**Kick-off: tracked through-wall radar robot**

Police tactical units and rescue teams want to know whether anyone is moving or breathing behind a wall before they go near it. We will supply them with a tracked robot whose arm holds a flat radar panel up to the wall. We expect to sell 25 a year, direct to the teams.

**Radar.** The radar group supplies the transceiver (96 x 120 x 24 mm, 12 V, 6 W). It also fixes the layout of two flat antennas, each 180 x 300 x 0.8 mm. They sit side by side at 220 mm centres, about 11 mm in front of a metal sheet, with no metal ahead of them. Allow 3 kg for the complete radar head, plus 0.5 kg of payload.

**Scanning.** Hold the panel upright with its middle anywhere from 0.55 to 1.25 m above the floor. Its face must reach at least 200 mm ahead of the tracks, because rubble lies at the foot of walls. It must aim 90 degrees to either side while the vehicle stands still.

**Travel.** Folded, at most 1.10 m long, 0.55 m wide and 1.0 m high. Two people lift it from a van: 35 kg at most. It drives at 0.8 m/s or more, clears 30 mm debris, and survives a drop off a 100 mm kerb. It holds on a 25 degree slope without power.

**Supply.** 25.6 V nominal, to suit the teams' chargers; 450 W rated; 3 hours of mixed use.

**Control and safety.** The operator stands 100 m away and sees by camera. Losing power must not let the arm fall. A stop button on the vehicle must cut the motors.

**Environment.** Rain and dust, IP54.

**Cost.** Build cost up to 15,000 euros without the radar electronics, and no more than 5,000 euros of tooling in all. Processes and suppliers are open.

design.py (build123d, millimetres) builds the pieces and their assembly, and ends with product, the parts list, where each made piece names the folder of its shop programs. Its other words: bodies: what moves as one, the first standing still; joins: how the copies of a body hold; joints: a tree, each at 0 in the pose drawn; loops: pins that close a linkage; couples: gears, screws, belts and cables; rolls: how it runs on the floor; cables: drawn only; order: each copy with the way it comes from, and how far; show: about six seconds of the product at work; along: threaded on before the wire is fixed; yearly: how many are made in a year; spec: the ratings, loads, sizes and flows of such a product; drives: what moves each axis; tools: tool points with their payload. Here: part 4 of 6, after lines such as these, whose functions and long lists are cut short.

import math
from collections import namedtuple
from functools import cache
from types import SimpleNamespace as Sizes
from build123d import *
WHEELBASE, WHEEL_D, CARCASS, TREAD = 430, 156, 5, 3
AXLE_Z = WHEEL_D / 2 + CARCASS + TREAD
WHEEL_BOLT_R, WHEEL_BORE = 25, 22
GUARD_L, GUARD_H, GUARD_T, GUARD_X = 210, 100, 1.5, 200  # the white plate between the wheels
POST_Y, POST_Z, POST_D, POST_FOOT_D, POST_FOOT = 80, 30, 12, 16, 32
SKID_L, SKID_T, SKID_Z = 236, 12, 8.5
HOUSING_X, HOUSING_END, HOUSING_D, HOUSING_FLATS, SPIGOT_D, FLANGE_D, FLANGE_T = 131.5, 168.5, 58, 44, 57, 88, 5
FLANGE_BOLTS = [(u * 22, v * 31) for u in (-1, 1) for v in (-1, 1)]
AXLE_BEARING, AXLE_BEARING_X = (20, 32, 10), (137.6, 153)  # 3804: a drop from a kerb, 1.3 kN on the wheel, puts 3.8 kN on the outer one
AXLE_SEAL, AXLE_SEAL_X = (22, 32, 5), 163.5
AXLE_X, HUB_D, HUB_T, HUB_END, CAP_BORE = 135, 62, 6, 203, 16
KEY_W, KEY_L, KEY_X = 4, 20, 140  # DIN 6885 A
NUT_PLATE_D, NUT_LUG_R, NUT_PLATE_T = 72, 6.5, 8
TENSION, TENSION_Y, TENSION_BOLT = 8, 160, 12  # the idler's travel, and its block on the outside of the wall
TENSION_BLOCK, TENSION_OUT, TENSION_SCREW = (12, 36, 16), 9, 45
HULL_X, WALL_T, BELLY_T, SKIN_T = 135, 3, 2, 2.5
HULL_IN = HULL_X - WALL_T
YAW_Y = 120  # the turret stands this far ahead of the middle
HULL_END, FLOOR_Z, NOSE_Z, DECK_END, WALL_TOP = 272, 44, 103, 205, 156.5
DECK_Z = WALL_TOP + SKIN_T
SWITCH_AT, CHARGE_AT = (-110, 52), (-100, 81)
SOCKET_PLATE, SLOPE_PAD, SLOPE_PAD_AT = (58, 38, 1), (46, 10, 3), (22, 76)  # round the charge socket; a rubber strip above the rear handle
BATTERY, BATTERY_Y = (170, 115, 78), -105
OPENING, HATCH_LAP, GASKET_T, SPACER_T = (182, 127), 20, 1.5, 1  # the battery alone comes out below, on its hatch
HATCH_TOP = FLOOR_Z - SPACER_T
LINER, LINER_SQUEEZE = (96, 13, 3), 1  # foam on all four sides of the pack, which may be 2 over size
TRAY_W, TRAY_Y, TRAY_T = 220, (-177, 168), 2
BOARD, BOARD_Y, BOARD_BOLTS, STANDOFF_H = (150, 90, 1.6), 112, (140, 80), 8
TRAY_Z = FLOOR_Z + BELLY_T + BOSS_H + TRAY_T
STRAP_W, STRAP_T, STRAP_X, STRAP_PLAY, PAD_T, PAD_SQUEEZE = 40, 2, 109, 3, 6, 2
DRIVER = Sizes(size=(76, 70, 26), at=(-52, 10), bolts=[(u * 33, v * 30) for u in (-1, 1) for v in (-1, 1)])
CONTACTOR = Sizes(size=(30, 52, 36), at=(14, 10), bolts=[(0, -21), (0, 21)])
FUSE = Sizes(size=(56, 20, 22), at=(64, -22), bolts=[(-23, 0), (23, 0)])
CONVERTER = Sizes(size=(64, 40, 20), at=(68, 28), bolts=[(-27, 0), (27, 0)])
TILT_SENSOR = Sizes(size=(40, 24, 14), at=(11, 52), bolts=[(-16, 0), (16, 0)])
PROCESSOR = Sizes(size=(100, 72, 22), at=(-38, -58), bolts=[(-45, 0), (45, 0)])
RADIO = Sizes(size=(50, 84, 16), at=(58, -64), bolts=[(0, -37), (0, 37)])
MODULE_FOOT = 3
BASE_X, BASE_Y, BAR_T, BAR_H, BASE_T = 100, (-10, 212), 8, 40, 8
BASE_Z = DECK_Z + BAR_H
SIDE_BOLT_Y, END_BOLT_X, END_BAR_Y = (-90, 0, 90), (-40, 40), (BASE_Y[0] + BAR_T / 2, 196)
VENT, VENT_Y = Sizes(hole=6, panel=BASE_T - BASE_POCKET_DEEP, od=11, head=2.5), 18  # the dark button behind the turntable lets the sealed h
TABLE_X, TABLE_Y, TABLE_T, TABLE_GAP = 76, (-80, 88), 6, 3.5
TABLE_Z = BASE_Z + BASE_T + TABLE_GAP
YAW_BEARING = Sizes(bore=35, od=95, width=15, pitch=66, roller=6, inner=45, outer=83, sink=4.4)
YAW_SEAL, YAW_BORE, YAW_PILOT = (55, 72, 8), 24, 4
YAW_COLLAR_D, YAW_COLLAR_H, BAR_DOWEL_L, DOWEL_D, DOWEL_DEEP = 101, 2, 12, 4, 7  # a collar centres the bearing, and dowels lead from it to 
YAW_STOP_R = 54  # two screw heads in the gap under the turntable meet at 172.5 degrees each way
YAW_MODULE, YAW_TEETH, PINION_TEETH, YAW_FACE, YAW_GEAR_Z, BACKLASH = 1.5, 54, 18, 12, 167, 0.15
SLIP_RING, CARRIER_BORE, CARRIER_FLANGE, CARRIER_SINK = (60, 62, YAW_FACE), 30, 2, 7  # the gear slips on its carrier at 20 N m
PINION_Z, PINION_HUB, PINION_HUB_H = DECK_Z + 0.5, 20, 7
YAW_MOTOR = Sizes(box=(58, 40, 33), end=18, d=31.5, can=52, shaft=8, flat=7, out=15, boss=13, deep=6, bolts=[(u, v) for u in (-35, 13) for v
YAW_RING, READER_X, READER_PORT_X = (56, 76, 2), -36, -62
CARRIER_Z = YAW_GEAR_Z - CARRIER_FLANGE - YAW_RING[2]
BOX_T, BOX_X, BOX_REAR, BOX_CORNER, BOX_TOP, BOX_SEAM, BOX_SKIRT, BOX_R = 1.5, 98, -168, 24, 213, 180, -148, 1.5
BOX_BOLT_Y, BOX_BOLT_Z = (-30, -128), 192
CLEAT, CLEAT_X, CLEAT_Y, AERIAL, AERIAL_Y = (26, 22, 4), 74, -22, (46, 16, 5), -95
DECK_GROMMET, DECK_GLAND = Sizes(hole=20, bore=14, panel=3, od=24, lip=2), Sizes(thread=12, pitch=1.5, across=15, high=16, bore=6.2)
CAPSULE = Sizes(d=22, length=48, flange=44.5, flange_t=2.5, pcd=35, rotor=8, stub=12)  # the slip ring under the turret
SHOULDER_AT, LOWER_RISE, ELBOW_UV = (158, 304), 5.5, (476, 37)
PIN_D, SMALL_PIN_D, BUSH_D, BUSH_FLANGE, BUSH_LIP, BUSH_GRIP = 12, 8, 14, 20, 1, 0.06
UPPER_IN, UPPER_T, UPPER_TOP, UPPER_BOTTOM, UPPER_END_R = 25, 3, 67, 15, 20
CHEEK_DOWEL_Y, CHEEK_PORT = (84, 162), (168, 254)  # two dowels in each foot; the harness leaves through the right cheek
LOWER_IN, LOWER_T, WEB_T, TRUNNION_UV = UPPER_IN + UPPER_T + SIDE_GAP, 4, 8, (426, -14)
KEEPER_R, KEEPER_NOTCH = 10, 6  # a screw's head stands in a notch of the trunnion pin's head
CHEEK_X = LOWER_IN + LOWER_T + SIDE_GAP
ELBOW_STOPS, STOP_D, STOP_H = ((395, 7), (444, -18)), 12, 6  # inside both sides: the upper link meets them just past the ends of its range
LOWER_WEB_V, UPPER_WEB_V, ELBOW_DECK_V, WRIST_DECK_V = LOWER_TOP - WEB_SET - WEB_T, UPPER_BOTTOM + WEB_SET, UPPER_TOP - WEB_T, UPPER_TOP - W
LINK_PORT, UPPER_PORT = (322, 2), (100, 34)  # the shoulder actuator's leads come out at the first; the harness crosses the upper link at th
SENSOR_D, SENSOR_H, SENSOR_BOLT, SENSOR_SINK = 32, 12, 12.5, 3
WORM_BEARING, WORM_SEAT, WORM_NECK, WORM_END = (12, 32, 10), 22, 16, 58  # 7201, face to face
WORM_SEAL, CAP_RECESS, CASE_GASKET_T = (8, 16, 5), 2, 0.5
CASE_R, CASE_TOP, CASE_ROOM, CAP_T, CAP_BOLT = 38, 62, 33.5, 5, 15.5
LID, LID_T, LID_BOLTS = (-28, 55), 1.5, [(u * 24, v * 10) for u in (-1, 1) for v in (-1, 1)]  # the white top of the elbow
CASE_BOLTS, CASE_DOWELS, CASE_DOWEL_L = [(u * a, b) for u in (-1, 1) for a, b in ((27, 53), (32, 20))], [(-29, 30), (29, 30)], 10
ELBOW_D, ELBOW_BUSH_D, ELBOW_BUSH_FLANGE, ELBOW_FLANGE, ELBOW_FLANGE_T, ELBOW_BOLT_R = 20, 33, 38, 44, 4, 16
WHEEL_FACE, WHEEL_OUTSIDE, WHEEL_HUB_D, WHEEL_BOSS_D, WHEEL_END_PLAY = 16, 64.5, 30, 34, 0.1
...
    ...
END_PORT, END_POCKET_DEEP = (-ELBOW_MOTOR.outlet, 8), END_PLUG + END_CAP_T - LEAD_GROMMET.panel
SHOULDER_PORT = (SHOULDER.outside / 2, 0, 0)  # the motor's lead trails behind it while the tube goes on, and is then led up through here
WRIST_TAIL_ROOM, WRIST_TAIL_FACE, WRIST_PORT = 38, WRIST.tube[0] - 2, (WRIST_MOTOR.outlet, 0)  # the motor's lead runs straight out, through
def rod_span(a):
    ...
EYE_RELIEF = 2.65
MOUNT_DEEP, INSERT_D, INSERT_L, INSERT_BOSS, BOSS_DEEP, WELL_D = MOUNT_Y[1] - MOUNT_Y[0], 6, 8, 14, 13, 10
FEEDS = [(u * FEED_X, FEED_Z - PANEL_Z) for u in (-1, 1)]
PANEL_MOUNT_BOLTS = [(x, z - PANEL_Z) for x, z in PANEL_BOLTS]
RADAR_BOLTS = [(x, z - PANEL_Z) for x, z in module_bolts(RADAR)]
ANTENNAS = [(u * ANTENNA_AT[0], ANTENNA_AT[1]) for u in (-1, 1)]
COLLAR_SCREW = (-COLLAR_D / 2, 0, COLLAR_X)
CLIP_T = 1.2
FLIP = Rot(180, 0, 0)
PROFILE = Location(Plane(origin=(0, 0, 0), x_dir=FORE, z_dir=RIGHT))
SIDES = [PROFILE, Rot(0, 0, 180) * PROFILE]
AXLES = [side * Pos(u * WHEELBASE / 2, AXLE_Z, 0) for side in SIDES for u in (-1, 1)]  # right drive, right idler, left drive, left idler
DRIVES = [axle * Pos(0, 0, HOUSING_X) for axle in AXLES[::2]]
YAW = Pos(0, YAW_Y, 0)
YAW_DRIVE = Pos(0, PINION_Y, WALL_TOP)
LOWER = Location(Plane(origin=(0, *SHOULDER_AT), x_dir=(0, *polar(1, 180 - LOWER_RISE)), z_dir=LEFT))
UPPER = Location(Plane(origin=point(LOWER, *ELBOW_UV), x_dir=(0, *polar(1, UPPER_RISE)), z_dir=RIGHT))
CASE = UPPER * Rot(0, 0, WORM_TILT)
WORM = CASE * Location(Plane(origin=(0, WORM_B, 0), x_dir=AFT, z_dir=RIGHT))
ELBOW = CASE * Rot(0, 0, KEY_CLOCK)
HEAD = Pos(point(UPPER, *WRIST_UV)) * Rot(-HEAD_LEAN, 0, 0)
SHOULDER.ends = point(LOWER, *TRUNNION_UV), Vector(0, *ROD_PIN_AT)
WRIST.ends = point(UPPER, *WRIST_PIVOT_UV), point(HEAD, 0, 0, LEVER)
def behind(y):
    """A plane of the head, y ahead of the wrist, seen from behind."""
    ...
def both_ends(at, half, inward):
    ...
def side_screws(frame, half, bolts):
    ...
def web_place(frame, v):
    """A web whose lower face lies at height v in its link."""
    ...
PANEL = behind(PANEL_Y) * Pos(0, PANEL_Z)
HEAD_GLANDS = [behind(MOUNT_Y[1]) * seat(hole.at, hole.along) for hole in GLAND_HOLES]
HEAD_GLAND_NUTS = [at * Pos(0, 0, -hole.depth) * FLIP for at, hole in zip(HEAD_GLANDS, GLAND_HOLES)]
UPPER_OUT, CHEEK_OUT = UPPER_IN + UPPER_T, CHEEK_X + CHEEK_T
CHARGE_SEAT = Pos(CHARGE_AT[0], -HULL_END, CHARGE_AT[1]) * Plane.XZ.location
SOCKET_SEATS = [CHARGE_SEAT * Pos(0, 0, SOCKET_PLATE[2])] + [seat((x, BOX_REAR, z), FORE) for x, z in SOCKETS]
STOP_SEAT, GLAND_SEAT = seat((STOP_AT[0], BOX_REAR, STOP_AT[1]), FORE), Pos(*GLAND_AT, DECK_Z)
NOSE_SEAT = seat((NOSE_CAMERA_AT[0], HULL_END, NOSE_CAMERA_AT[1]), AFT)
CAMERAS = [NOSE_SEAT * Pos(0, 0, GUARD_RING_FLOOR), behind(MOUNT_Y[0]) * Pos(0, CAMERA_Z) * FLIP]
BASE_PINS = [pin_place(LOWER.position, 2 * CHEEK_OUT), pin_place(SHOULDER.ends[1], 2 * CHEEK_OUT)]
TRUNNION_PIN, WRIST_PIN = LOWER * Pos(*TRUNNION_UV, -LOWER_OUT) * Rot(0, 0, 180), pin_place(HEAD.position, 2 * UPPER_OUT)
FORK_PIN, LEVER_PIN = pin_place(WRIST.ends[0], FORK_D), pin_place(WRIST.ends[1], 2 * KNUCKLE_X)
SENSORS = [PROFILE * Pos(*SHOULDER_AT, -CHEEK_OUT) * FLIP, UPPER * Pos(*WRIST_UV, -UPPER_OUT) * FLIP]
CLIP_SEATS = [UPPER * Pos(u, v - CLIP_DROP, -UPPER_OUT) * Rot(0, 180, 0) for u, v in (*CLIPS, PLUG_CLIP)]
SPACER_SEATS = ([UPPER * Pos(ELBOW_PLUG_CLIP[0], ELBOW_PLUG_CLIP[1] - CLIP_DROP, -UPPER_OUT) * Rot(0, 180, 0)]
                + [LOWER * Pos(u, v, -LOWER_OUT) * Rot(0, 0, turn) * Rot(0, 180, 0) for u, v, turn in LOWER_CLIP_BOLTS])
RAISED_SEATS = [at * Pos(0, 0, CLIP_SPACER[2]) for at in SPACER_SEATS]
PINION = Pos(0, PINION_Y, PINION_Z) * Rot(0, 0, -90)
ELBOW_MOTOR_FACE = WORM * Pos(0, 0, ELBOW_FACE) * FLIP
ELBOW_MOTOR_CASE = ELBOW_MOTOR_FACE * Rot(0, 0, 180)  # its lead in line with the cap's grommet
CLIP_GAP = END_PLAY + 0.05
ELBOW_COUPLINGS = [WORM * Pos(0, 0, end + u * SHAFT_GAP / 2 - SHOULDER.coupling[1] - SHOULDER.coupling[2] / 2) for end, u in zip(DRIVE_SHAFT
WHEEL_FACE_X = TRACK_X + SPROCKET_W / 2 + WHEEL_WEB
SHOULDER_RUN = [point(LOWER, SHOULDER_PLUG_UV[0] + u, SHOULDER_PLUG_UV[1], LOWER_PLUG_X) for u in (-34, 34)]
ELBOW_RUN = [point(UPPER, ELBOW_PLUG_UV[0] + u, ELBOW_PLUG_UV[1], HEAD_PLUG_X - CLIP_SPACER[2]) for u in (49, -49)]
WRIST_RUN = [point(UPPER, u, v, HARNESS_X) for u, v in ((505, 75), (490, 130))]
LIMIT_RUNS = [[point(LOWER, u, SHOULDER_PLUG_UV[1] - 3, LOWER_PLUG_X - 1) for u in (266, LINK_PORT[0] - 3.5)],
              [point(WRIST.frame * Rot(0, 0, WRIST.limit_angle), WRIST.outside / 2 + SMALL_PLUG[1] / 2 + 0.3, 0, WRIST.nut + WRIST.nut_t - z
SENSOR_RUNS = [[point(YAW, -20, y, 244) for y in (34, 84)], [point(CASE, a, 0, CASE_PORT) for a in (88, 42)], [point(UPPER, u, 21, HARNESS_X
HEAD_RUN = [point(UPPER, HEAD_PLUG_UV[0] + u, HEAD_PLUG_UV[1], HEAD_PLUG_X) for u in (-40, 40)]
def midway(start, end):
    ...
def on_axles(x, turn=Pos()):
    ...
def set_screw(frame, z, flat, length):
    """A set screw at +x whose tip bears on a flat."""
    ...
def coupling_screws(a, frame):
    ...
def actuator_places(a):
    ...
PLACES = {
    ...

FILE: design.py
    "Wheel sleeve": [at * Pos(*p) for at in on_axles(HUB_X) for p in ring(WHEEL_BOLT_R, 4)], "Wheel washer": [at * Pos(*p) for at in on_axles(WHEEL_FACE_X) for p in ring(WHEEL_BOLT_R, 4)],
    "Wheel screw": [at * Pos(*p) for at in on_axles(WHEEL_FACE_X + LARGE_WASHER[2]) for p in ring(WHEEL_BOLT_R, 4)],

    "Housing bung": [axle * Pos(*p, HOUSING_END - HOUSING_SINK) for axle in AXLES[1::2] for p in MOTOR_BOLTS],
    "Axle": AXLES, "Axle housing": on_axles(HOUSING_X), "Axle seal": on_axles(AXLE_SEAL_X), "Axle clip": on_axles(AXLE_BEARING_X[0] - 1.25),
    "Axle bearing inner ring": [at for x in AXLE_BEARING_X for at in on_axles(x)], "Axle bearing outer ring": [at for x in AXLE_BEARING_X for at in on_axles(x)],
    "Hub cap": on_axles(HUB_END) + [CASE * Pos(0, 0, -LOWER_OUT - ELBOW_FLANGE_T) * FLIP], "Nut plate": on_axles(HULL_IN - NUT_PLATE_T),
    "Housing screw": [at * Pos(*p) for at in on_axles(HULL_X + FLANGE_T) for p in FLANGE_BOLTS],
    "Track motor": DRIVES, "Track motor shaft": DRIVES, "Axle key": [axle * Pos(TRACK_MOTOR.shaft / 2 - 2.5, 0, KEY_X + KEY_L / 2) for axle in AXLES[::2]],
    "Track motor screw": [at * Pos(*p, HOUSING_L - HOUSING_SINK) for at in DRIVES for p in MOTOR_BOLTS],
    "Tension block": [side * Pos(TENSION_Y, AXLE_Z, HULL_X) for side in SIDES], "Tension block screw": [side * Pos(*at, HULL_IN) * FLIP for side in SIDES for at in TENSION_BOLTS],
    "Tension screw": [side * seat(((WHEELBASE - HOUSING_FLATS) / 2 - TENSION_SCREW, AXLE_Z, HULL_X + TENSION_OUT), RIGHT) for side in SIDES],
    "Post": [side * Pos(*at, HULL_X) for side in SIDES for at in POSTS], "Post screw": [side * Pos(*at, HULL_IN) * FLIP for side in SIDES for at in POSTS],
    "Skid": [side * Pos(0, 0, HULL_X + POST_FOOT) for side in SIDES], "Skid clip": [side * Pos(*at, HULL_X + POST_FOOT + SKID_T + 0.05) for side in SIDES for at in POSTS[:2]],
    "Side plate": [side * Pos(0, AXLE_Z, GUARD_X) for side in SIDES], "Side plate screw": [side * Pos(*at, GUARD_X + GUARD_T) for side in SIDES for at in POSTS],
    # electrics in the hull and the radio box
    "Equipment plate": [Pos(0, 0, TRAY_Z)], "Equipment screw": [Pos(*at, TRAY_Z) for at in TRAY_BOLTS],
    "Module nut": [Pos(*at, TRAY_Z - TRAY_T) * FLIP for at in TRAY_NUTS],
    "Deck nut": [Pos(*at, WALL_TOP) * FLIP for at in DECK_NUTS], "Cover nut": [seat((u * BOX_X, y, BOX_BOLT_Z), (-u, 0, 0)) for u, y in BOX_BOLTS],
    "Battery cradle": [Pos(0, BATTERY_Y, HATCH_TOP)],
    "Battery liner": [Pos(0, BATTERY_Y, BATTERY_Z + LINER[1] / 2) * Rot(0, 0, 90 * k) * Pos(0, CRADLE_ROOM[1 - k % 2] / 2) * Plane.XZ.location for k in range(4)],
    "Battery": [Pos(0, BATTERY_Y, BATTERY_Z)], "Battery pad": [Pos(0, BATTERY_Y, BATTERY_TOP)], "Battery strap": [Pos(0, BATTERY_Y)], "Strap screw": [Pos(*at, TRAY_Z + STRAP_T) for at in STRAP_BOLTS],
    "Track driver": [Pos(*DRIVER.at, TRAY_Z)], "Contactor": [Pos(*CONTACTOR.at, TRAY_Z)], "Fuse holder": [Pos(*FUSE.at, TRAY_Z)], "Converter": [Pos(*CONVERTER.at, TRAY_Z)],
    "Tilt sensor": [Pos(*TILT_SENSOR.at, TRAY_Z)], "Processor": [Pos(*PROCESSOR.at, DECK_Z)], "Radio": [Pos(*RADIO.at, DECK_Z)],
    "Module screw": [Pos(*at, TRAY_Z + MODULE_FOOT) for at in module_bolts(*TRAY_MODULES)], "Box module screw": [Pos(*at, DECK_Z + MODULE_FOOT) for at in module_bolts(PROCESSOR, RADIO)],
    "Controller board": [Pos(0, BOARD_Y, TRAY_Z + STANDOFF_H)], "Board standoff": [Pos(u, BOARD_Y + v, TRAY_Z) for u, v in BOARD_POSTS],
    "Board screw": [Pos(u, BOARD_Y + v, TRAY_Z + STANDOFF_H + BOARD[2]) for u, v in BOARD_POSTS],
    "Box wall": [Pos(0, 0, DECK_Z)], "Box front": [Pos(0, BOX_FRONT - 2, DECK_Z) * Plane.XZ.location], "Box gasket": [Pos(0, 0, BOX_TOP - BOX_T)],
    "Box cover": [Pos()], "Cover screw": [seat((u * (COVER_X + BOX_T), y, BOX_BOLT_Z), (-u, 0, 0)) for u, y in BOX_BOLTS],
    "Cover pad": [Pos(u * CLEAT_X, CLEAT_Y - 3, BOX_TOP) for u in (1, -1)], "Aerial": [Pos(0, AERIAL_Y, BOX_TOP)], "Aerial nut": [Pos(0, AERIAL_Y, BOX_TOP - BOX_T) * FLIP],
    "Socket": SOCKET_SEATS, "Panel nut": [at * Pos(0, 0, -t) * FLIP for at, t in zip(SOCKET_SEATS + [STOP_SEAT], [SOCKET_PLATE[2] + BELLY_T] + [BOX_T] * 5)],
    "Socket plate": [CHARGE_SEAT], "Slope pad": [SLOPE * Pos(*SLOPE_PAD_AT)], "Vent": [Pos(0, VENT_Y, BASE_Z + BASE_T)],
    "Stop button": [STOP_SEAT], "Stop button head": [STOP_SEAT], "Main switch": [SLOPE * Pos(*SWITCH_AT, -SKIN_T)], "Switch nut": [SLOPE * Pos(*SWITCH_AT)],
    "Deck grommet": [Pos(*at, DECK_Z) for at in DECK_PORTS], "Gland": [GLAND_SEAT], "Gland nut": [GLAND_SEAT * Pos(0, 0, -SKIN_T) * FLIP],
    "Camera guard": [NOSE_SEAT], "Nose camera": CAMERAS[:1], "Nose camera window": [CAMERAS[0] * Pos(0, 0, CAMERA_BEZEL - 3)],
    "Camera": CAMERAS[1:], "Camera window": [CAMERAS[1] * Pos(0, 0, CAMERA_FRONT - 3)], "Camera nut": [NOSE_SEAT * Pos(0, 0, -BELLY_T) * FLIP, CAMERAS[1] * Pos(0, 0, -WRIST_PLATE_T) * FLIP],
    # arm base
    "Side bar": [Pos(u * (BASE_X - BAR_T / 2), BASE_MID, DECK_Z) * Rot(0, 0, 90 * u) for u in (1, -1)], "End bar": [Pos(0, y, DECK_Z) * Rot(0, 0, turn) for y, turn in zip(END_BAR_Y, (0, 180))],
    "Base plate": [YAW * Pos(0, 0, BASE_Z)], "Base plate screw": [Pos(*at, BASE_Z + BASE_T) for at in BASE_BOLTS], "Base screw": [Pos(*at, WALL_TOP) * FLIP for at in BASE_BOLTS],
    "Base dowel": [Pos(*at, z) for z in (BASE_Z - DOWEL_DEEP, DECK_Z + DOWEL_DEEP - BAR_DOWEL_L) for at in BASE_DOWELS],
    "Yaw stop": [YAW * Pos(0, -YAW_STOP_R, BASE_Z + BASE_T), YAW * Pos(0, YAW_STOP_R, TABLE_Z) * FLIP],
    "Yaw bearing outer ring": [YAW * Pos(0, 0, BASE_Z - YAW_BEARING.width)], "Yaw bearing inner ring": [YAW * Pos(0, 0, BASE_Z - YAW_BEARING.width)],
    "Yaw bearing screw": [YAW * Pos(*at, BASE_Z - YAW_BEARING.width + YAW_BEARING.sink) * FLIP for at in OUTER_BOLTS], "Yaw seal": [YAW * Pos(0, 0, BASE_Z + BASE_T - YAW_SEAL[2])],
    "Yaw hub": [YAW * Pos(0, 0, BASE_Z)], "Harness seal": [YAW * Pos(0, 0, TABLE_Z + YAW_PILOT), PROFILE * Pos(*CHEEK_PORT, CHEEK_OUT)],
    "Slip ring": [YAW * Pos(0, 0, WALL_TOP)], "Slip ring rotor": [YAW * Pos(0, 0, WALL_TOP)], "Rotor ring": [YAW * Pos(0, 0, CARRIER_Z)], "Slip ring nut": [YAW * Pos(*at, DECK_Z) for at in CAPSULE_BOLTS],
    "Slip ring screw": [YAW * Pos(*at, WALL_TOP - CAPSULE.flange_t) * FLIP for at in CAPSULE_BOLTS],
    "Turntable": [YAW * Pos(0, 0, TABLE_Z)], "Turntable screw": [YAW * Pos(*at, TABLE_Z + TABLE_T) for at in INNER_BOLTS],
    "Yaw carrier": [YAW * Pos(0, 0, CARRIER_Z)], "Yaw carrier screw": [YAW * Pos(*at, CARRIER_Z + CARRIER_SINK) * FLIP for at in INNER_BOLTS[::2]],
    "Yaw gear": [YAW * Pos(0, 0, YAW_GEAR_Z)], "Tolerance ring": [YAW * Pos(0, 0, YAW_GEAR_Z)], "Yaw gear clip": [YAW * Pos(0, 0, CARRIER_Z + CARRIER_CLIP + 0.05)],
    "Yaw encoder ring": [YAW * Pos(0, 0, CARRIER_Z)], "Yaw encoder reader": [Pos(READER_X, YAW_Y, DECK_Z)], "Reader screw": [Pos(*at, DECK_Z + 2) for at in READER_BOLTS],
    "Yaw motor": [YAW_DRIVE], "Yaw motor shaft": [YAW_DRIVE * Rot(0, 0, -90)], "Yaw motor screw": [Pos(*at, DECK_Z) for at in YAW_MOTOR_BOLTS],
    "Yaw pinion": [PINION], "Pinion screw": [set_screw(PINION, PINION_HUB_H / 2, flat_r(YAW_MOTOR), 6)],
    "Shoulder cheek": [PROFILE * Pos(0, 0, -CHEEK_OUT)], "Shoulder cheek right": [PROFILE * Pos(0, 0, CHEEK_X)], "Cheek screw": [YAW * Pos(*at, TABLE_Z) * FLIP for at in CHEEK_BOLTS],
    "Cheek dowel": [YAW * Pos(*at, TABLE_Z + TABLE_T + DOWEL_DEEP - BAR_DOWEL_L) for at in CHEEK_DOWELS],
    # pivots
    "Long bush": both_ends(LOWER.position, CHEEK_X, False) + both_ends(SHOULDER.ends[0], SHOULDER.outside / 2, True),
    "Wrist bush": both_ends(HEAD.position, UPPER_IN, False), "Elbow bush": both_ends(UPPER.position, UPPER_OUT, True),
    "Base pin": BASE_PINS, "Trunnion pin": [TRUNNION_PIN], "Keeper screw": [TRUNNION_PIN * Pos(KEEPER_R, 0) * FLIP], "Wrist pin": [WRIST_PIN], "Fork pin": [FORK_PIN], "Lever pin": [LEVER_PIN],
    "Pin clip": [at * Pos(0, 0, 2 * half + CLIP_GAP) for at, half in zip(BASE_PINS + [TRUNNION_PIN, WRIST_PIN], (CHEEK_OUT, CHEEK_OUT, LOWER_OUT, UPPER_OUT))],
    "Small pin clip": [FORK_PIN * Pos(0, 0, FORK_D + CLIP_GAP), LEVER_PIN * Pos(0, 0, 2 * KNUCKLE_X + CLIP_GAP)],
    "Eye sleeve": both_ends(SHOULDER.ends[1], CHEEK_X - 0.1, False), "Trunnion sleeve": both_ends(SHOULDER.ends[0], LOWER_IN - 0.1, False),
    "Pin set screw": [LOWER * seat((0, PIN_D / 2 + 12 - 0.02, 0), AFT), HEAD * seat((0, 0, 0.02 - PIN_D / 2 - 12), UP)],
    "Angle sensor": SENSORS, "Sensor magnet": [at * Pos(0, 0, PIN_TAIL) for at in SENSORS], "Sensor screw": [at * Pos(*p, SENSOR_H - SENSOR_SINK) for at in SENSORS for p in sensor_bolts((0, 0))],
    # lower link
    "Lower side left": [LOWER * Pos(0, 0, LOWER_IN)], "Lower side right": [LOWER * Pos(0, 0, -LOWER_OUT)], "Lower web": [web_place(LOWER, LOWER_WEB_V)], "Shoulder hub": [LOWER],
    "Lower link screw": side_screws(LOWER, LOWER_OUT, LOWER_BOLTS),
    "Elbow stop": side_screws(LOWER, -LOWER_IN, ELBOW_STOPS), "Elbow stop screw": side_screws(LOWER, LOWER_OUT, ELBOW_STOPS),
    "Elbow shaft": [ELBOW], "Elbow shaft screw": [LOWER * Pos(ELBOW_UV[0] + u, ELBOW_UV[1] + v, LOWER_OUT + ELBOW_FLANGE_T) for u, v in ELBOW_BOLTS], "Elbow clip": [CASE * Pos(0, 0, LOWER_OUT + CLIP_GAP)],
    "Wheel hub": [ELBOW], "Elbow tolerance ring": [ELBOW * Pos(0, 0, -WHEEL_SLIP_RING[2] / 2)], "Wheel clip": [ELBOW * Pos(0, 0, WHEEL_CLIP + 0.05)],
    "Worm wheel": [ELBOW], "Elbow key": [ELBOW * Pos(KEY_FLOOR, 0)], "Elbow dowel": [LOWER * Pos(ELBOW_UV[0] + u, ELBOW_UV[1] + v, LOWER_IN) * Rot(0, 0, math.degrees(math.atan2(v, u))) for u, v in ELBOW_DOWELS],
    "Elbow sensor rotor": [CASE], "Collar screw": [CASE * Pos(0.02, 0) * seat(COLLAR_SCREW, RIGHT)],
    # upper link
    "Upper side right": [UPPER * Pos(0, 0, UPPER_IN)], "Upper side left": [UPPER * Pos(0, 0, -UPPER_OUT)], "Upper web": [web_place(UPPER, UPPER_WEB_V)],
    "Elbow deck": [web_place(UPPER, ELBOW_DECK_V)], "Wrist deck": [web_place(UPPER, WRIST_DECK_V)],
    "Upper link screw": side_screws(UPPER, UPPER_OUT, UPPER_BOLTS), "Motor tube screw": side_screws(UPPER, UPPER_OUT, TUBE_SIDE_BOLTS),
    "Elbow case": [CASE], "Grease plug": [CASE * seat((-CASE_R, 0, x), RIGHT) for x in GREASE_X], "Worm cap": [WORM * Pos(0, 0, CASE_R)], "Worm shim": [WORM * Pos(0, 0, WORM_SEAT + WORM_BEARING[2])],
    "Case gasket": [CASE * Pos(0, 0, x) for x in (CASE_X, -UPPER_IN)], "Worm seal": [WORM * Pos(0, 0, CASE_R + CAP_T - WORM_SEAL[2])],
    "Case dowel": [CASE * seat((*at, u * (UPPER_IN - DOWEL_DEEP)), (0, 0, -u)) for u in (1, -1) for at in CASE_DOWELS],
    "Elbow lid": [web_place(CASE, CASE_TOP)], "Elbow lid screw": [web_place(CASE, CASE_TOP) * Pos(*at, LID_T) for at in LID_BOLTS],
    "Worm cap screw": [CASE * seat((CASE_R + CAP_T, b, x), LEFT) for b, x in CAP_BOLTS], "Worm": [WORM],
    "Worm bearing inner ring": [WORM * Pos(0, 0, a) for a in (-WORM_SEAT - WORM_BEARING[2], WORM_SEAT)], "Worm bearing outer ring": [WORM * Pos(0, 0, a) for a in (-WORM_SEAT - WORM_BEARING[2], WORM_SEAT)],
    "Drive shaft": [WORM * Pos(0, 0, DRIVE_SHAFT[0])], "Elbow coupling": ELBOW_COUPLINGS, "Elbow coupling screw": [place for at in ELBOW_COUPLINGS for place in coupling_screws(SHOULDER, at)],
    "Motor tube": [WORM], "Elbow motor plate": [WORM * Pos(0, 0, ELBOW_FACE - MOTOR_PLATE_T)], "Motor tube cap": [WORM * Pos(0, 0, MOTOR_TUBE[1])],
    "Elbow motor": [ELBOW_MOTOR_CASE], "Elbow motor shaft": [ELBOW_MOTOR_FACE], "Elbow motor screw": [ELBOW_MOTOR_FACE * Pos(*at, MOTOR_PLATE_T) for at in motor_bolts(ELBOW_MOTOR)],
    "Elbow sensor": [UPPER * Pos(0, 0, -UPPER_IN)], "Elbow sensor screw": [UPPER * Pos(*at, -UPPER_OUT) * FLIP for at in RING_SENSOR_BOLTS],
    "Wrist post": [UPPER * Pos(0, 0, -POST_T / 2)], "Wrist post screw": [UPPER * seat((u, WRIST_DECK_V, 0), FORE) for u in POST_BOLTS],
    "Fork pin screw": [UPPER * Pos(*WRIST_PIVOT_UV) * seat((0, SMALL_PIN_D / 2 + 3 - 0.02, 0), AFT)],
    "Cable clip": CLIP_SEATS[:3] + RAISED_SEATS[2:], "Plug clip": CLIP_SEATS[3:] + RAISED_SEATS[:2], "Cable clip screw": [at * Pos(0, 0, 2 * CLIP_T) for at in CLIP_SEATS],
    "Clip spacer": SPACER_SEATS, "Spacer screw": [at * Pos(0, 0, 2 * CLIP_T) for at in RAISED_SEATS],
    **actuator_places(SHOULDER), **actuator_places(WRIST),
    # the arm's leads
    "Lead grommet": [SHOULDER.frame * seat(SHOULDER_PORT, LEFT), WORM * Pos(*END_PORT, MOTOR_TUBE[1] + END_CAP_T)],
    "Lead seal": [WRIST.frame * Pos(*WRIST_PORT, WRIST_TAIL_FACE), CASE * seat((CASE_R, 0, CASE_PORT), RIGHT)],
    "Motor plug": [midway(*SHOULDER_RUN), midway(*ELBOW_RUN)], "Small plug": [midway(*run) for run in (*LIMIT_RUNS, WRIST_RUN, *SENSOR_RUNS)], "Head plug": [midway(*HEAD_RUN)],
    "Link grommet": [LOWER * Pos(*LINK_PORT, -LOWER_OUT) * FLIP], "Harness grommet": [UPPER * Pos(*UPPER_PORT, UPPER_OUT)],
    # radar head
    "Knuckle": [HEAD * PROFILE], "Wrist plate": [behind(MOUNT_Y[0])], "Knuckle screw": [behind(MOUNT_Y[0]) * Pos(*at) * FLIP for at in KNUCKLE_BOLTS],
    "Radar mount": [behind(MOUNT_Y[1])], "Mount screw": [behind(KNUCKLE_Y) * Pos(*at) for at in MOUNT_BOLTS],
    "Mount gasket": [behind(MOUNT_Y[1]) * Pos(0, 0, MOUNT_GAP - GASKET_T)], "Feed grommet": [PANEL * Pos(*at, REFLECTOR_T) for at in FEEDS],
    "Harness gland": HEAD_GLANDS[:1], "Harness gland nut": HEAD_GLAND_NUTS[:1], "Camera gland": HEAD_GLANDS[1:], "Camera gland nut": HEAD_GLAND_NUTS[1:],
    "Mount insert": [behind(MOUNT_Y[0]) * Pos(*at) for at in MOUNT_BOLTS], "Reflector nut": [PANEL * Pos(*at) * FLIP for at in PANEL_MOUNT_BOLTS],
    "Radar transceiver": [behind(MOUNT_Y[1]) * Pos(*RADAR.at)], "Radar screw": [PANEL * Pos(*at, REFLECTOR_T + MODULE_FOOT) for at in RADAR_BOLTS], "Radar nut": [PANEL * Pos(*at) * FLIP for at in RADAR_BOLTS],
    "Reflector": [PANEL], "Panel screw": [PANEL * Pos(*at, REFLECTOR_T + BOSS_DEEP) for at in PANEL_MOUNT_BOLTS], "Panel rim": [PANEL * Pos(0, 0, -RIM_T)], "Rim screw": [PANEL * Pos(*at, REFLECTOR_T) for at in RIM_BOLTS],
    "Panel foam": [PANEL * Pos(0, 0, -RIM_T)], "Antenna board": [PANEL * Pos(*at, -RIM_T) for at in ANTENNAS], "Radome": [PANEL * Pos(0, 0, -RIM_T - RADOME_T)],
}


# =============================================================== Materials, and what is bought
AL, SHEET, PROFILE_AL, STAINLESS, ACETAL = "aluminium 6061-T6", "aluminium 5052-H32", "aluminium 6063-T6", "stainless steel 303", "acetal (POM)"
PIN_STEEL = "stainless steel 420"  # bar that is bought tempered, with a yield of 600
WHITE, BLACK, ANODISED, BARE, DARK = "#f0f3ee paint", "black paint", "black anodised aluminium", "aluminium", "#262828 plastic"
# The planetary motors are of the precision kind, with rare-earth magnets, on the usual 28, 36 and 56 mm mountings.
TRACK_MOTOR.name = "planetary gear motor 56 mm, 24 V 120 W, 30:1, 115 rpm, 8 N m, 0.3 N m spring brake, 500-count encoder"
YAW_MOTOR.name = "worm gear motor 24 V 10 rpm, 3.5 N m, 58 x 40, shaft 8 x 15 mm"
SHOULDER_MOTOR.name = "planetary gear motor 36 mm, 24 V 75 W, 235 rpm, 2.1 N m, encoder"
ELBOW_MOTOR.name = "planetary gear motor 36 mm, 24 V 50 W, 70 rpm, 4.5 N m, 0.1 N m spring brake, encoder"
WRIST_MOTOR.name = "planetary gear motor 28 mm, 24 V 20 W, 800 rpm, 0.2 N m"
YAW_BEARING.name = "bolted crossed roller bearing 35 x 95 x 15, static 22.3 kN"
AXLE_BEARING_NAME = "double-row angular contact ball bearing 3804 2RS, 20 x 32 x 10, static 4.8 kN"
SCREW_BEARING_NAME = "angular contact ball bearing 7000 A, 10 x 26 x 8, static 2.6 kN"
WORM_BEARING_NAME = "angular contact ball bearing 7201 B, 12 x 32 x 10, static 3.8 kN"
SENSOR_NAME, RING_SENSOR_NAME = "absolute magnetic angle sensor 32 mm, 5 V, with magnet", "hollow-shaft absolute angle sensor, bore 30, set-screw collar, 5 V"
LIMIT_NAME = "magnetic cylinder limit switch 5 to 24 V, normally closed, self-adhesive"
YAW_ENCODER_NAME = "absolute magnetic encoder ring 76 x 56 and reader, 5 V"
CAPSULE.name = "flanged capsule slip ring 22 mm, 4 ways of 5 A and 24 of 2 A, with 2 m of wire on its rotor"
STOP_NAME, CAMERA_NAME = "emergency stop button 16 mm, 40 mm head, twist release, 2 NC", "day and night bullet camera M28, 12 V 2 W, with infrared lamps"
NOSE_CAMERA_NAME = "flush-mount day and night camera M28, 12 V 1 W, with infrared lamps"


def made(folder, material, finish, **more):
    return {"folder": folder, "material": material, "finish": finish, **more}


def unit(name, material, finish, grams, **more):
    return {"bought": name, "material": material, "finish": finish, "grams": grams, **more}

def circlip(d):
    groove, thickness = CIRCLIP[d][:2]
    return unit(f"shaft circlip DIN 471 {d} x {thickness}, groove {groove} x {thickness + 0.1:g}", "spring steel", "blackened spring steel", round(d * d / 290, 2), flexible=True)


def thread(male, d, start, end, pitch=None):
    return {"male": male, "d": d, "pitch": pitch or PITCH[d], "from": start, "to": end}


def gland_thread(g, male):
    return [thread(male, g.thread, (0, 0, 0), (0, 0, -8 if male else 4), g.pitch)]


def motor_threads(m):
    return [thread(False, m.m, (*at, 0), (*at, -m.deep)) for at in motor_bolts(m)]


def rod_thread(a, male, start, length):
    return thread(male, a.thread, (0, 0, start), (0, 0, start + length), ROD_PITCH)


def lock_thread(a, male, face):
    return thread(male, a.bearing[0], (0, 0, face - LOCK_T), (0, 0, face), LOCK_PITCH)


def lock_name(a):
    return f"slotted lock nut M{a.bearing[0]} x {LOCK_PITCH}, {a.lock_d} x {LOCK_T}"


def magnet_name(a):
    return f"ring magnet {a.inside - 3} x {a.inside - 12} x {LIMIT_MAGNET_T}, bonded ferrite"


def wiper_name(a):
    return "press-in rod wiper {} x {} x {}, NBR".format(*a.wiper)


def screw_name(a):
    return f"lead screw Tr{a.screw_d} x {a.lead}, end machined, with bronze nut"


PIECES = {
    # hull
    "Belly": made("belly", SHEET, WHITE),
    "Hull wall": made("hull_wall", SHEET, WHITE),
    "Deck rail": made("deck_rail", AL, WHITE),
    "Hatch": made("hatch", SHEET, WHITE),
    "Hatch gasket": made("hatch_gasket", "foam", "black foam"),
    "Hatch washer": {"bought": "ISO7089 M5"},
    "Hatch screw": {"bought": "ISO7380 M4x8"},
    "Hatch nut": {"bought": "CLINCH M4"},
    "Floor boss": made("floor_boss", AL, WHITE),
    "Deck": made("deck", SHEET, WHITE),
    "Deck screw": {"bought": "ISO7380 M4x10"},
    "Handle": made("handle", AL, BLACK),
    "Handle block": made("handle_block", AL, BLACK),
    "Handle screw": {"bought": "ISO7380 M4x10"},
    # running gear
    "Track": unit("endless rubber track 75 wide, 54 lugs at 25.3, on aramid cords", "rubber NR", "#2e3030 rubber", 865),
    "Sprocket": made("sprocket", "HDPE", DARK),
    "Wheel half": made("wheel_half", "HDPE", DARK),
    "Wheel sleeve": unit("spacer sleeve for M5, 8 x 5.3 x 24, aluminium", "aluminium", "aluminium", 1.8),
    "Wheel washer": unit("large washer ISO 7093 M5, 15 x 1, steel", "steel", "blackened steel", 1.2),
    "Wheel screw": {"bought": "ISO4762 M5x30", "finish": "blackened steel"},
    "Axle": made("axle", "aluminium 7075-T6", ANODISED),
    "Axle housing": made("axle_housing", AL, ANODISED),
    "Axle seal": unit("rotary shaft seal 22 x 32 x 5, NBR", "rubber", "black rubber", 5),
    "Axle clip": circlip(20),
    "Axle bearing inner ring": unit(AXLE_BEARING_NAME, "bearing steel", "ground steel", 8),
    "Axle bearing outer ring": unit(AXLE_BEARING_NAME, "bearing steel", "ground steel", 15),
    "Hub cap": unit("push-in plug for a 16 mm bore, nickel plated", "brass", "nickel", 3),
    "Housing bung": unit("push-in rubber bung for a 5.5 mm hole, head 9", "rubber EPDM", "black rubber", 0.4),
    "Nut plate": made("nut_plate", AL, BARE),
    "Housing screw": {"bought": "ISO4762 M5x16", "finish": "blackened steel"},
    "Track motor": unit(TRACK_MOTOR.name, "steel and zinc", "grey zinc steel", 1400, threads=motor_threads(TRACK_MOTOR)),
    "Track motor shaft": unit(TRACK_MOTOR.name, "steel C45", "steel", 35),
    "Axle key": unit("parallel key DIN 6885 A 4 x 4 x 20", "steel C45", "steel", 2.4),
    "Track motor screw": {"bought": "ISO4762 M5x40"},
    "Tension block": made("tension_block", AL, ANODISED),
    "Tension block screw": {"bought": "ISO7380 M4x12"},
    "Tension screw": unit(f"fully threaded socket cap screw M5 x {TENSION_SCREW}", "steel", "blackened steel", 7.5, threads=[thread(True, 5, (0, 0, 0), (0, 0, -TENSION_SCREW))]),
    "Post": made("post", AL, ANODISED),
    "Post screw": {"bought": "ISO7380 M5x12"},
    "Skid": made("skid", "HDPE", "black plastic"),
    "Skid clip": circlip(12),
    "Side plate": made("side_plate", SHEET, WHITE),
    "Side plate screw": {"bought": "ISO7380 M5x10", "finish": WHITE},
    # electrics in the hull and the radio box
    "Equipment plate": made("equipment_plate", SHEET, BARE),
    "Equipment screw": {"bought": "ISO7380 M4x10"},
    "Battery": unit("LiFePO4 battery pack 25.6 V 12.8 Ah with protection board and thermistor", "lithium cells", "blue plastic", 2900),
    "Battery cradle": made("battery_cradle", "PA12", "black plastic"),
    "Battery liner": made("battery_liner", "foam", "black foam"),
    "Battery pad": made("battery_pad", "foam", "black foam"),
    "Battery strap": made("battery_strap", SHEET, BARE),
    "Strap screw": {"bought": "ISO7380 M4x12"},
    "Track driver": unit("dual DC motor driver 24 V 2 x 30 A with encoder inputs", "aluminium and FR4", "#c8502a paint", 130),
    "Contactor": unit("DC contactor 40 A, coil 12 V 2 W with diode", "PBT and copper", "black plastic", 60),
    "Fuse holder": unit("two-way fuse holder with a 40 A blade fuse and a self-resetting 5 A breaker, 32 V", "PA6", "black plastic", 32),
    "Converter": unit("DC-DC converter 24 V to 12 V 5 A, filtered", "aluminium", "aluminium", 75),
    "Tilt sensor": unit("cased inertial sensor (IMU and inclinometer), 5 V 0.2 W, I2C", "aluminium and FR4", "black paint", 16),
    "Processor": unit("cased single-board computer 12 V 8 W", "aluminium and FR4", "black paint", 140),
    "Radio": unit("data and video radio module 2.4 GHz 12 V 4 W", "aluminium and FR4", "aluminium", 70),
    "Module screw": {"bought": "ISO4762 M3x8"},
    "Module nut": {"bought": "CLINCH M3"},
    "Box module screw": {"bought": "ISO4762 M3x8"},
    "Deck nut": {"bought": "CLINCH M3"},
    "Controller board": made("controller_board", "FR4", "green"),
    "Board standoff": unit("male-female hexagon standoff M3 x 8 + 6", "brass", "brass", 1.6, threads=[thread(True, 3, (0, 0, 0), (0, 0, -6)), thread(False, 3, (0, 0, STANDOFF_H), (0, 0, STANDOFF_H - 6))]),
    "Board screw": {"bought": "ISO7380 M3x6"},
    "Box wall": made("box_wall", SHEET, WHITE),
    "Box front": made("box_front", SHEET, WHITE),
    "Box gasket": made("box_gasket", "foam", "black foam"),
    "Box cover": made("box_cover", SHEET, WHITE),
    "Cover screw": {"bought": "ISO7380 M3x6", "finish": WHITE},
    "Cover nut": {"bought": "CLINCH M3"},
    "Cover pad": unit("self-adhesive rubber bumper 26 x 22 x 4", "rubber", "black rubber", 3),
    "Slope pad": unit("self-adhesive rubber bumper strip 46 x 10 x 3", "rubber", "black rubber", 1.5),
    "Aerial": unit("low-profile panel antenna 2.4 GHz, M8 stud", "ABS", "grey plastic", 10, threads=[thread(True, 8, (0, 0, 0), (0, 0, -8), 1)]),
    "Aerial nut": unit("panel nut M8 x 1", "brass", "nickel", 1.4, threads=[thread(False, 8, (0, 0, 0), (0, 0, 3), 1)]),
    "Socket": unit("circular panel socket 16 mm, keyed, with dust cap", "zinc alloy", "black plastic", 14, threads=[thread(True, 16, (0, 0, 0), (0, 0, -9), 1)]),
    "Socket plate": made("socket_plate", SHEET, WHITE),
    "Panel nut": unit("panel nut M16 x 1", "brass", "nickel", 2.8, threads=[thread(False, 16, (0, 0, 0), (0, 0, 3), 1)]),
    "Stop button": unit(STOP_NAME, "PA6", "black plastic", 10, threads=[thread(True, 16, (0, 0, 0), (0, 0, -9), 1)]),
    "Stop button head": unit(STOP_NAME, "PA6", "#c8283c plastic", 9),
    "Main switch": unit("sealed toggle switch M12 with circuit breaker, on-off, 30 A 28 V DC", "thermoset plastic", "black plastic", 28, threads=[thread(True, 12, (0, 0, 0), (0, 0, 10), 0.75)]),
    "Switch nut": unit("panel nut M12 x 0.75", "brass", "nickel", 2, threads=[thread(False, 12, (0, 0, 0), (0, 0, 3), 0.75)]),
    "Deck grommet": unit("rubber grommet for a 20 mm hole, 20 x 14, 3 mm panel", "rubber", "black rubber", 2.2, flexible=True),
    "Harness grommet": unit("slit rubber grommet for a 24 mm hole, 24 x 8, 3 mm panel", "rubber", "black rubber", 2.7, flexible=True),
    "Gland": unit("cable gland M12 x 1.5 for 3 to 6 mm", "PA6", "#c8283c plastic", 3, threads=gland_thread(DECK_GLAND, True)),
    "Gland nut": unit("gland lock nut M12 x 1.5", "PA6", "black plastic", 1, threads=gland_thread(DECK_GLAND, False)),
    "Camera guard": made("camera_guard", AL, ANODISED),
    "Nose camera": unit(NOSE_CAMERA_NAME, "aluminium", "black paint", 25, threads=[thread(True, CAMERA_THREAD, (0, 0, 0), (0, 0, -CAMERA_BACK), 1)]),
    "Nose camera window": unit(NOSE_CAMERA_NAME, "glass", "clear", 3),
    "Camera": unit(CAMERA_NAME, "aluminium", "black paint", 50, threads=[thread(True, CAMERA_THREAD, (0, 0, 0), (0, 0, -CAMERA_BACK), 1)]),
    "Camera window": unit(CAMERA_NAME, "glass", "clear", 3),
    "Camera nut": unit("panel nut M28 x 1", "aluminium", "aluminium", 3, threads=[thread(False, CAMERA_THREAD, (0, 0, 0), (0, 0, 4), 1)]),
    # arm base
    "Side bar": made("side_bar", AL, WHITE),
    "End bar": made("end_bar", AL, WHITE),
    "Base plate": made("base_plate", AL, WHITE),
    "Vent": unit("snap-in membrane vent for a 6 mm hole, 2 mm wall", "TPE", "black rubber", 0.3, flexible=True),
    "Base plate screw": {"bought": "ISO10642 M4x16"},
    "Base screw": {"bought": "ISO4762 M4x12"},
    "Base dowel": {"bought": f"ISO2338 {DOWEL_D}x{BAR_DOWEL_L}"},
    "Yaw stop": unit("low-head socket cap screw DIN 7984 M4 x 6", "steel", "zinc steel", 1.2, threads=[thread(True, 4, (0, 0, 0), (0, 0, -6))]),
    "Yaw bearing outer ring": unit(YAW_BEARING.name, "bearing steel", "ground steel", 371),
    "Yaw bearing inner ring": unit(YAW_BEARING.name, "bearing steel", "ground steel", 249, threads=[thread(False, 4, (*at, YAW_BEARING.width), (*at, 0)) for at in INNER_BOLTS]),
    "Yaw bearing screw": {"bought": "ISO4762 M4x18"},
    "Yaw seal": unit("rotary shaft seal 55 x 72 x 8, NBR", "rubber", "black rubber", 22),
    "Yaw hub": made("yaw_hub", AL, ANODISED),
    "Harness seal": unit("slit cable sealing plug for a 24 mm bore and an 8 mm cable", "rubber EPDM", "black rubber", 5),
    "Slip ring": unit(CAPSULE.name, "PBT and copper", "black plastic", 40),
    "Slip ring rotor": unit(CAPSULE.name, "PBT and copper", "black plastic", 10),
    "Rotor ring": unit("slit sealing plug for a 30 mm bore and an 8 mm cable, 6 long", "rubber EPDM", "black rubber", 5),
    "Slip ring nut": {"bought": "CLINCH M3"},
    "Slip ring screw": {"bought": "ISO7380 M3x8"},
    "Turntable": made("turntable", AL, WHITE),
    "Turntable screw": {"bought": "ISO10642 M4x25"},
    "Yaw gear": made("yaw_gear", "aluminium 7075-T6", BARE),
    "Yaw carrier": made("yaw_carrier", "aluminium 7075-T6", BARE),
    "Yaw carrier screw": {"bought": "ISO4762 M4x20"},
    "Tolerance ring": unit("torque-limiting tolerance ring 60 x 62 x 12, slips at 20 N m", "stainless spring steel 301", "stainless steel", 7),
    "Yaw gear clip": circlip(60),
    "Yaw encoder ring": unit(YAW_ENCODER_NAME, "steel", "black paint", 22),
    "Yaw encoder reader": unit(YAW_ENCODER_NAME, "FR4", "green plastic", 5),
    "Reader screw": {"bought": "ISO7380 M3x6"},
    "Yaw motor": unit(YAW_MOTOR.name, "zinc alloy and steel", "zinc alloy", 390, threads=[thread(False, 4, (*at, 0), (*at, -YAW_MOTOR.deep)) for at in YAW_MOTOR.bolts]),
    "Yaw motor shaft": unit(YAW_MOTOR.name, "steel", "steel", 16),
    "Yaw motor screw": {"bought": "ISO7380 M4x8"},
    "Yaw pinion": made("yaw_pinion", "brass C360", "brass"),
    "Pinion screw": {"bought": "ISO4026 M4x6"},
    "Shoulder cheek": made("shoulder_cheek", AL, WHITE),
    "Shoulder cheek right": made("shoulder_cheek_right", AL, WHITE),
    "Cheek screw": {"bought": "ISO10642 M4x16"},
    "Cheek dowel": {"bought": f"ISO2338 {DOWEL_D}x{BAR_DOWEL_L}"},
    # pivots
    "Long bush": unit("flanged plain bush 12 x 14 x 9, flange 20, plastic", "filled pa6 with solid lubricant", "dark grey plastic", 0.8),
    "Wrist bush": made("wrist_bush", "phosphor bronze", "bronze"),
    "Elbow bush": made("elbow_bush", "phosphor bronze", "bronze"),
    "Base pin": made("base_pin", PIN_STEEL, "stainless steel"),
    "Trunnion pin": made("trunnion_pin", PIN_STEEL, "stainless steel"),
    "Keeper screw": {"bought": "ISO4762 M3x4"},
    "Wrist pin": made("wrist_pin", PIN_STEEL, "stainless steel"),
    "Fork pin": made("fork_pin", PIN_STEEL, "stainless steel"),
    "Lever pin": made("lever_pin", PIN_STEEL, "stainless steel"),
    "Pin clip": circlip(12),
    "Small pin clip": circlip(8),
    "Eye sleeve": made("eye_sleeve", ACETAL, DARK),
    "Trunnion sleeve": made("trunnion_sleeve", ACETAL, DARK),
    "Pin set screw": {"bought": "ISO4026 M5x12"},
    "Angle sensor": unit(SENSOR_NAME, "PBT", "#d4d8d4 plastic", 12),
    "Sensor magnet": unit(SENSOR_NAME, "neodymium", "nickel", 1.5),
    "Sensor screw": {"bought": "ISO4762 M3x12"},
    # lower link
    "Lower side left": made("lower_side_left", AL, WHITE),
    "Lower side right": made("lower_side_right", AL, WHITE),
    "Lower web": made("lower_web", AL, WHITE),
    "Shoulder hub": made("shoulder_hub", AL, WHITE),
    "Lower link screw": {"bought": "ISO10642 M4x12", "finish": WHITE},
    "Elbow stop": made("elbow_stop", STAINLESS, "stainless steel"),
    "Elbow stop screw": {"bought": "ISO10642 M5x10", "finish": WHITE},
    "Elbow shaft": made("elbow_shaft", "steel C45", "blackened steel"),
    "Elbow shaft screw": {"bought": "ISO7380 M4x8", "finish": "blackened steel"},
    "Elbow clip": circlip(20),
    "Worm wheel": unit("throated worm wheel rim, module 1.5, 40 teeth, CuSn12Ni, bored to order", "bronze", "bronze", 216),
    "Wheel hub": made("wheel_hub", "steel C45", "blackened steel"),
    "Elbow tolerance ring": unit("torque-limiting tolerance ring 40 x 42 x 12, slips at 80 N m", "stainless spring steel 301", "stainless steel", 6),
    "Wheel clip": circlip(40),
    "Elbow key": unit("parallel key DIN 6885 A 6 x 6 x 45", "steel C45", "steel", 12),
    "Elbow dowel": unit("slotted spring pin ISO 8752 4 x 8, heavy duty, 11.24 kN", "spring steel", "oiled spring steel", 0.47),
    "Elbow sensor rotor": unit(RING_SENSOR_NAME, "aluminium", "aluminium", 15, threads=[thread(False, 3, COLLAR_SCREW, (-WHEEL_HUB_D / 2, 0, COLLAR_X))]),
    "Collar screw": {"bought": "ISO4026 M3x5"},
    # upper link
    "Upper side right": made("upper_side_right", AL, WHITE),
    "Upper side left": made("upper_side_left", AL, WHITE),
    "Upper web": made("upper_web", AL, WHITE),
    "Elbow deck": made("elbow_deck", AL, WHITE),
    "Wrist deck": made("wrist_deck", AL, WHITE),
    "Upper link screw": {"bought": "ISO10642 M4x10", "finish": WHITE},
    "Motor tube screw": {"bought": "ISO10642 M4x12"},
    "Elbow case": made("elbow_case", AL, BLACK),
    "Case gasket": made("case_gasket", "card", "grey card"),
    "Grease plug": {"bought": "ISO4026 M8x8"},
    "Case dowel": {"bought": f"ISO2338 {DOWEL_D}x{CASE_DOWEL_L}"},
    "Worm shim": unit("shim ring DIN 988 22 x 30 x 0.5", "steel", "steel", 1.3),
    "Worm cap": made("worm_cap", AL, ANODISED),
    "Worm seal": unit("rotary shaft seal 8 x 16 x 5, NBR", "rubber", "black rubber", 1.5),
    "Worm cap screw": {"bought": "ISO4762 M3x10"},
    "Elbow lid": made("elbow_lid", SHEET, WHITE),
    "Elbow lid screw": {"bought": "ISO7380 M3x5", "finish": WHITE},
    "Worm": unit("ground worm, module 1.5, one start, case-hardened 16MnCr5, ends machined to order", "hardened steel", "ground steel", 125),
    "Worm bearing inner ring": unit(WORM_BEARING_NAME, "bearing steel", "ground steel", 10),
    "Worm bearing outer ring": unit(WORM_BEARING_NAME, "bearing steel", "ground steel", 26),
    "Drive shaft": made("drive_shaft", "steel C45", "blackened steel"),
    "Elbow coupling": made("shoulder_coupling", STAINLESS, "stainless steel"),
    "Elbow coupling screw": {"bought": "ISO4026 M4x5"},
    "Motor tube": made("motor_tube", PROFILE_AL, WHITE),
    "Elbow motor plate": made("elbow_motor_plate", AL, WHITE),
    "Motor tube cap": made("motor_tube_cap", AL, WHITE),
    "Elbow motor": unit(ELBOW_MOTOR.name, "steel and zinc", "grey zinc steel", 560, threads=motor_threads(ELBOW_MOTOR)),
    "Elbow motor shaft": unit(ELBOW_MOTOR.name, "steel C45", "steel", 10),
    "Elbow motor screw": {"bought": "ISO10642 M3x12"},
    "Elbow sensor": unit(RING_SENSOR_NAME, "PBT", "black plastic", 18, threads=[thread(False, 3, (*at, 0), (*at, 7)) for at in RING_SENSOR_BOLTS]),
    "Elbow sensor screw": {"bought": "ISO10642 M3x8", "finish": WHITE},
    "Wrist post": made("wrist_post", AL, BARE),
    "Wrist post screw": {"bought": "ISO4762 M4x16"},
    "Fork pin screw": {"bought": "ISO4026 M3x3"},
    "Cable clip": unit("nylon P-clip 8 mm, 10 wide, M3", "PA6", "black plastic", 1),
    "Plug clip": unit("nylon P-clip 13 mm, 10 wide, M3", "PA6", "black plastic", 1.3),
    "Cable clip screw": {"bought": "ISO7380 M3x6", "finish": "blackened steel"},
    "Clip spacer": unit("spacer sleeve for M3, 8 x 3.2 x 4, aluminium", "aluminium", "aluminium", 0.45),
    "Spacer screw": {"bought": "ISO7380 M3x10", "finish": "blackened steel"},
    # shoulder actuator
    "Shoulder tube": made("shoulder_tube", PROFILE_AL, WHITE),
    "Shoulder tail": made("shoulder_tail", AL, ANODISED),
    "Shoulder motor plate": made("shoulder_motor_plate", AL, BARE),
    "Shoulder bearing block": made("shoulder_bearing_block", AL, BARE),
    "Shoulder nose": made("shoulder_nose", ACETAL, DARK),
    "Shoulder gasket": made("shoulder_gasket", "foam", "black foam"),
    "Shoulder wiper": unit(wiper_name(SHOULDER), "rubber", "black rubber", 4),
    "Shoulder motor": unit(SHOULDER_MOTOR.name, "steel and zinc", "grey zinc steel", 420, threads=motor_threads(SHOULDER_MOTOR)),
    "Shoulder motor shaft": unit(SHOULDER_MOTOR.name, "steel C45", "steel", 10),
    "Shoulder motor screw": {"bought": "ISO10642 M3x12"},
    "Shoulder tube screw": {"bought": "ISO7380 M4x8", "finish": WHITE},
    "Shoulder nose screw": {"bought": "ISO7380 M4x10", "finish": WHITE},
    "Shoulder bearing inner ring": unit(SCREW_BEARING_NAME, "bearing steel", "ground steel", 5),
    "Shoulder bearing outer ring": unit(SCREW_BEARING_NAME, "bearing steel", "ground steel", 14),
    "Shoulder coupling": made("shoulder_coupling", STAINLESS, "stainless steel"),
    "Shoulder coupling screw": {"bought": "ISO4026 M4x5"},
    "Shoulder lead screw": unit(screw_name(SHOULDER), "steel C45", "steel", 200, threads=[lock_thread(SHOULDER, True, SHOULDER.block[0])]),
    "Shoulder lock nut": unit(lock_name(SHOULDER), "steel", "steel", 4, threads=[lock_thread(SHOULDER, False, 0)]),
    "Shoulder nut": unit(screw_name(SHOULDER), "bronze", "bronze", 36, threads=[rod_thread(SHOULDER, True, rod_span(SHOULDER)[0], SHOULDER.thread_l)]),
    "Shoulder piston": made("shoulder_piston", "PA6", DARK),
    "Shoulder piston magnet": unit(magnet_name(SHOULDER), "bonded ferrite", "dark grey plastic", 3.5),
    "Shoulder limit switch": unit(LIMIT_NAME, "PBT", "#d4d8d4 plastic", 1.5),
    "Shoulder push tube": made("shoulder_push_tube", "stainless steel 304", "stainless steel", threads=[rod_thread(SHOULDER, False, end, way * (SHOULDER.thread_l + 2)) for end, way in zip(rod_span(SHOULDER), (1, -1))]),
    "Shoulder eye": made("shoulder_eye", "phosphor bronze", "bronze", threads=[rod_thread(SHOULDER, True, -SHOULDER.eye[0] - SHOULDER.thread_l, SHOULDER.thread_l - EYE_RELIEF)]),
    # wrist actuator
    "Wrist tube": made("wrist_tube", PROFILE_AL, WHITE),
    "Wrist tail": made("wrist_tail", AL, ANODISED),
    "Wrist motor plate": made("wrist_motor_plate", AL, BARE),
    "Wrist bearing block": made("wrist_bearing_block", AL, BARE),
    "Wrist nose": made("wrist_nose", ACETAL, "white plastic"),
    "Wrist gasket": made("wrist_gasket", "foam", "black foam"),
    "Wrist wiper": unit(wiper_name(WRIST), "rubber", "black rubber", 3),
    "Wrist motor": unit(WRIST_MOTOR.name, "steel and zinc", "grey zinc steel", 150, threads=motor_threads(WRIST_MOTOR)),
    "Wrist motor shaft": unit(WRIST_MOTOR.name, "steel C45", "steel", 5),
    "Wrist motor screw": {"bought": "ISO10642 M3x10"},
    "Wrist tube screw": {"bought": "ISO7380 M3x8", "finish": WHITE},
    "Wrist nose screw": {"bought": "ISO7380 M3x8", "finish": WHITE},
    "Wrist bearing inner ring": {"bought": "BEARING 688"},
    "Wrist bearing outer ring": {"bought": "BEARING 688"},
    "Wrist coupling": made("wrist_coupling", STAINLESS, "stainless steel"),
    "Wrist coupling screw": {"bought": "ISO4026 M3x4"},
    "Wrist lead screw": unit(screw_name(WRIST), "steel C45", "steel", 85, threads=[lock_thread(WRIST, True, WRIST.block[0])]),
    "Wrist lock nut": unit(lock_name(WRIST), "steel", "steel", 2.3, threads=[lock_thread(WRIST, False, 0)]),
    "Wrist nut": unit(screw_name(WRIST), "bronze", "bronze", 12, threads=[rod_thread(WRIST, True, rod_span(WRIST)[0], WRIST.thread_l)]),
    "Wrist piston": made("wrist_piston", "PA6", DARK),
    "Wrist piston magnet": unit(magnet_name(WRIST), "bonded ferrite", "dark grey plastic", 4.5),
    "Wrist limit switch": unit(LIMIT_NAME, "PBT", "#d4d8d4 plastic", 1.5),
    "Wrist push tube": made("wrist_push_tube", "stainless steel 304", "stainless steel", threads=[rod_thread(WRIST, False, end, way * (WRIST.thread_l + 2)) for end, way in zip(rod_span(WRIST), (1, -1))]),
    "Wrist eye": made("wrist_eye", "phosphor bronze", "bronze", threads=[rod_thread(WRIST, True, -WRIST.eye[0] - WRIST.thread_l, WRIST.thread_l - EYE_RELIEF)]),
    # the arm's leads
    "Lead grommet": unit("slit rubber grommet for a 16 mm hole, 16 x 5, 2 mm panel", "rubber", "black rubber", 1, flexible=True),
    "Link grommet": unit("slit rubber grommet for a 20 mm hole, 20 x 14, 1.5 mm panel", "rubber", "black rubber", 1.7, flexible=True),
    "Lead seal": unit("slit cable sealing plug for an 8 mm bore and a 3 mm cable", "rubber EPDM", "black rubber", 0.3),
    "Motor plug": unit("hybrid in-line plug and socket M12, Y-coded, 4 poles of 6 A and 4 of 0.5 A, moulded on the cable", "TPU", "black plastic", 20),
    "Small plug": unit("keyed in-line plug and socket 7.5 mm, 4 poles, 2 A, moulded on the cable", "TPU", "black plastic", 2.5),
    "Head plug": unit("keyed in-line plug and socket M12, 8 poles, 2 A, moulded on the cable", "TPU", "black plastic", 18),
    # radar head
    "Knuckle": made("knuckle", AL, WHITE),
    "Wrist plate": made("wrist_plate", AL, WHITE),
    "Knuckle screw": {"bought": "ISO10642 M5x16"},
    "Radar mount": made("radar_mount", "PA12", "black plastic"),
    "Mount screw": {"bought": "ISO7380 M5x12", "finish": WHITE},
    "Mount insert": {"bought": "INSERT M5x8"},
    "Mount gasket": made("mount_gasket", "foam", "black foam"),
    "Harness gland": unit("cable gland M16 x 1.5 for 5 to 10 mm, with sealing ring", "PA6", "black plastic", 6, threads=gland_thread(HARNESS_GLAND, True)),
    "Harness gland nut": unit("gland lock nut M16 x 1.5", "PA6", "black plastic", 1.2, threads=gland_thread(HARNESS_GLAND, False)),
    "Camera gland": unit("cable gland M8 x 1.25 for 2.5 to 3.5 mm, with sealing ring", "brass", "nickel", 7, threads=gland_thread(CAMERA_GLAND, True)),
    "Camera gland nut": unit("gland lock nut M8 x 1.25", "brass", "nickel", 1.8, threads=gland_thread(CAMERA_GLAND, False)),
    "Feed grommet": unit("slit rubber grommet for a 10 mm hole, 10 x 2.5, 1 mm panel", "rubber", "black rubber", 0.4, flexible=True),
    "Radar transceiver": unit("shielded ultra-wideband radar transceiver 3 to 5 GHz, 12 V 6 W", "aluminium and FR4", "aluminium", 330),
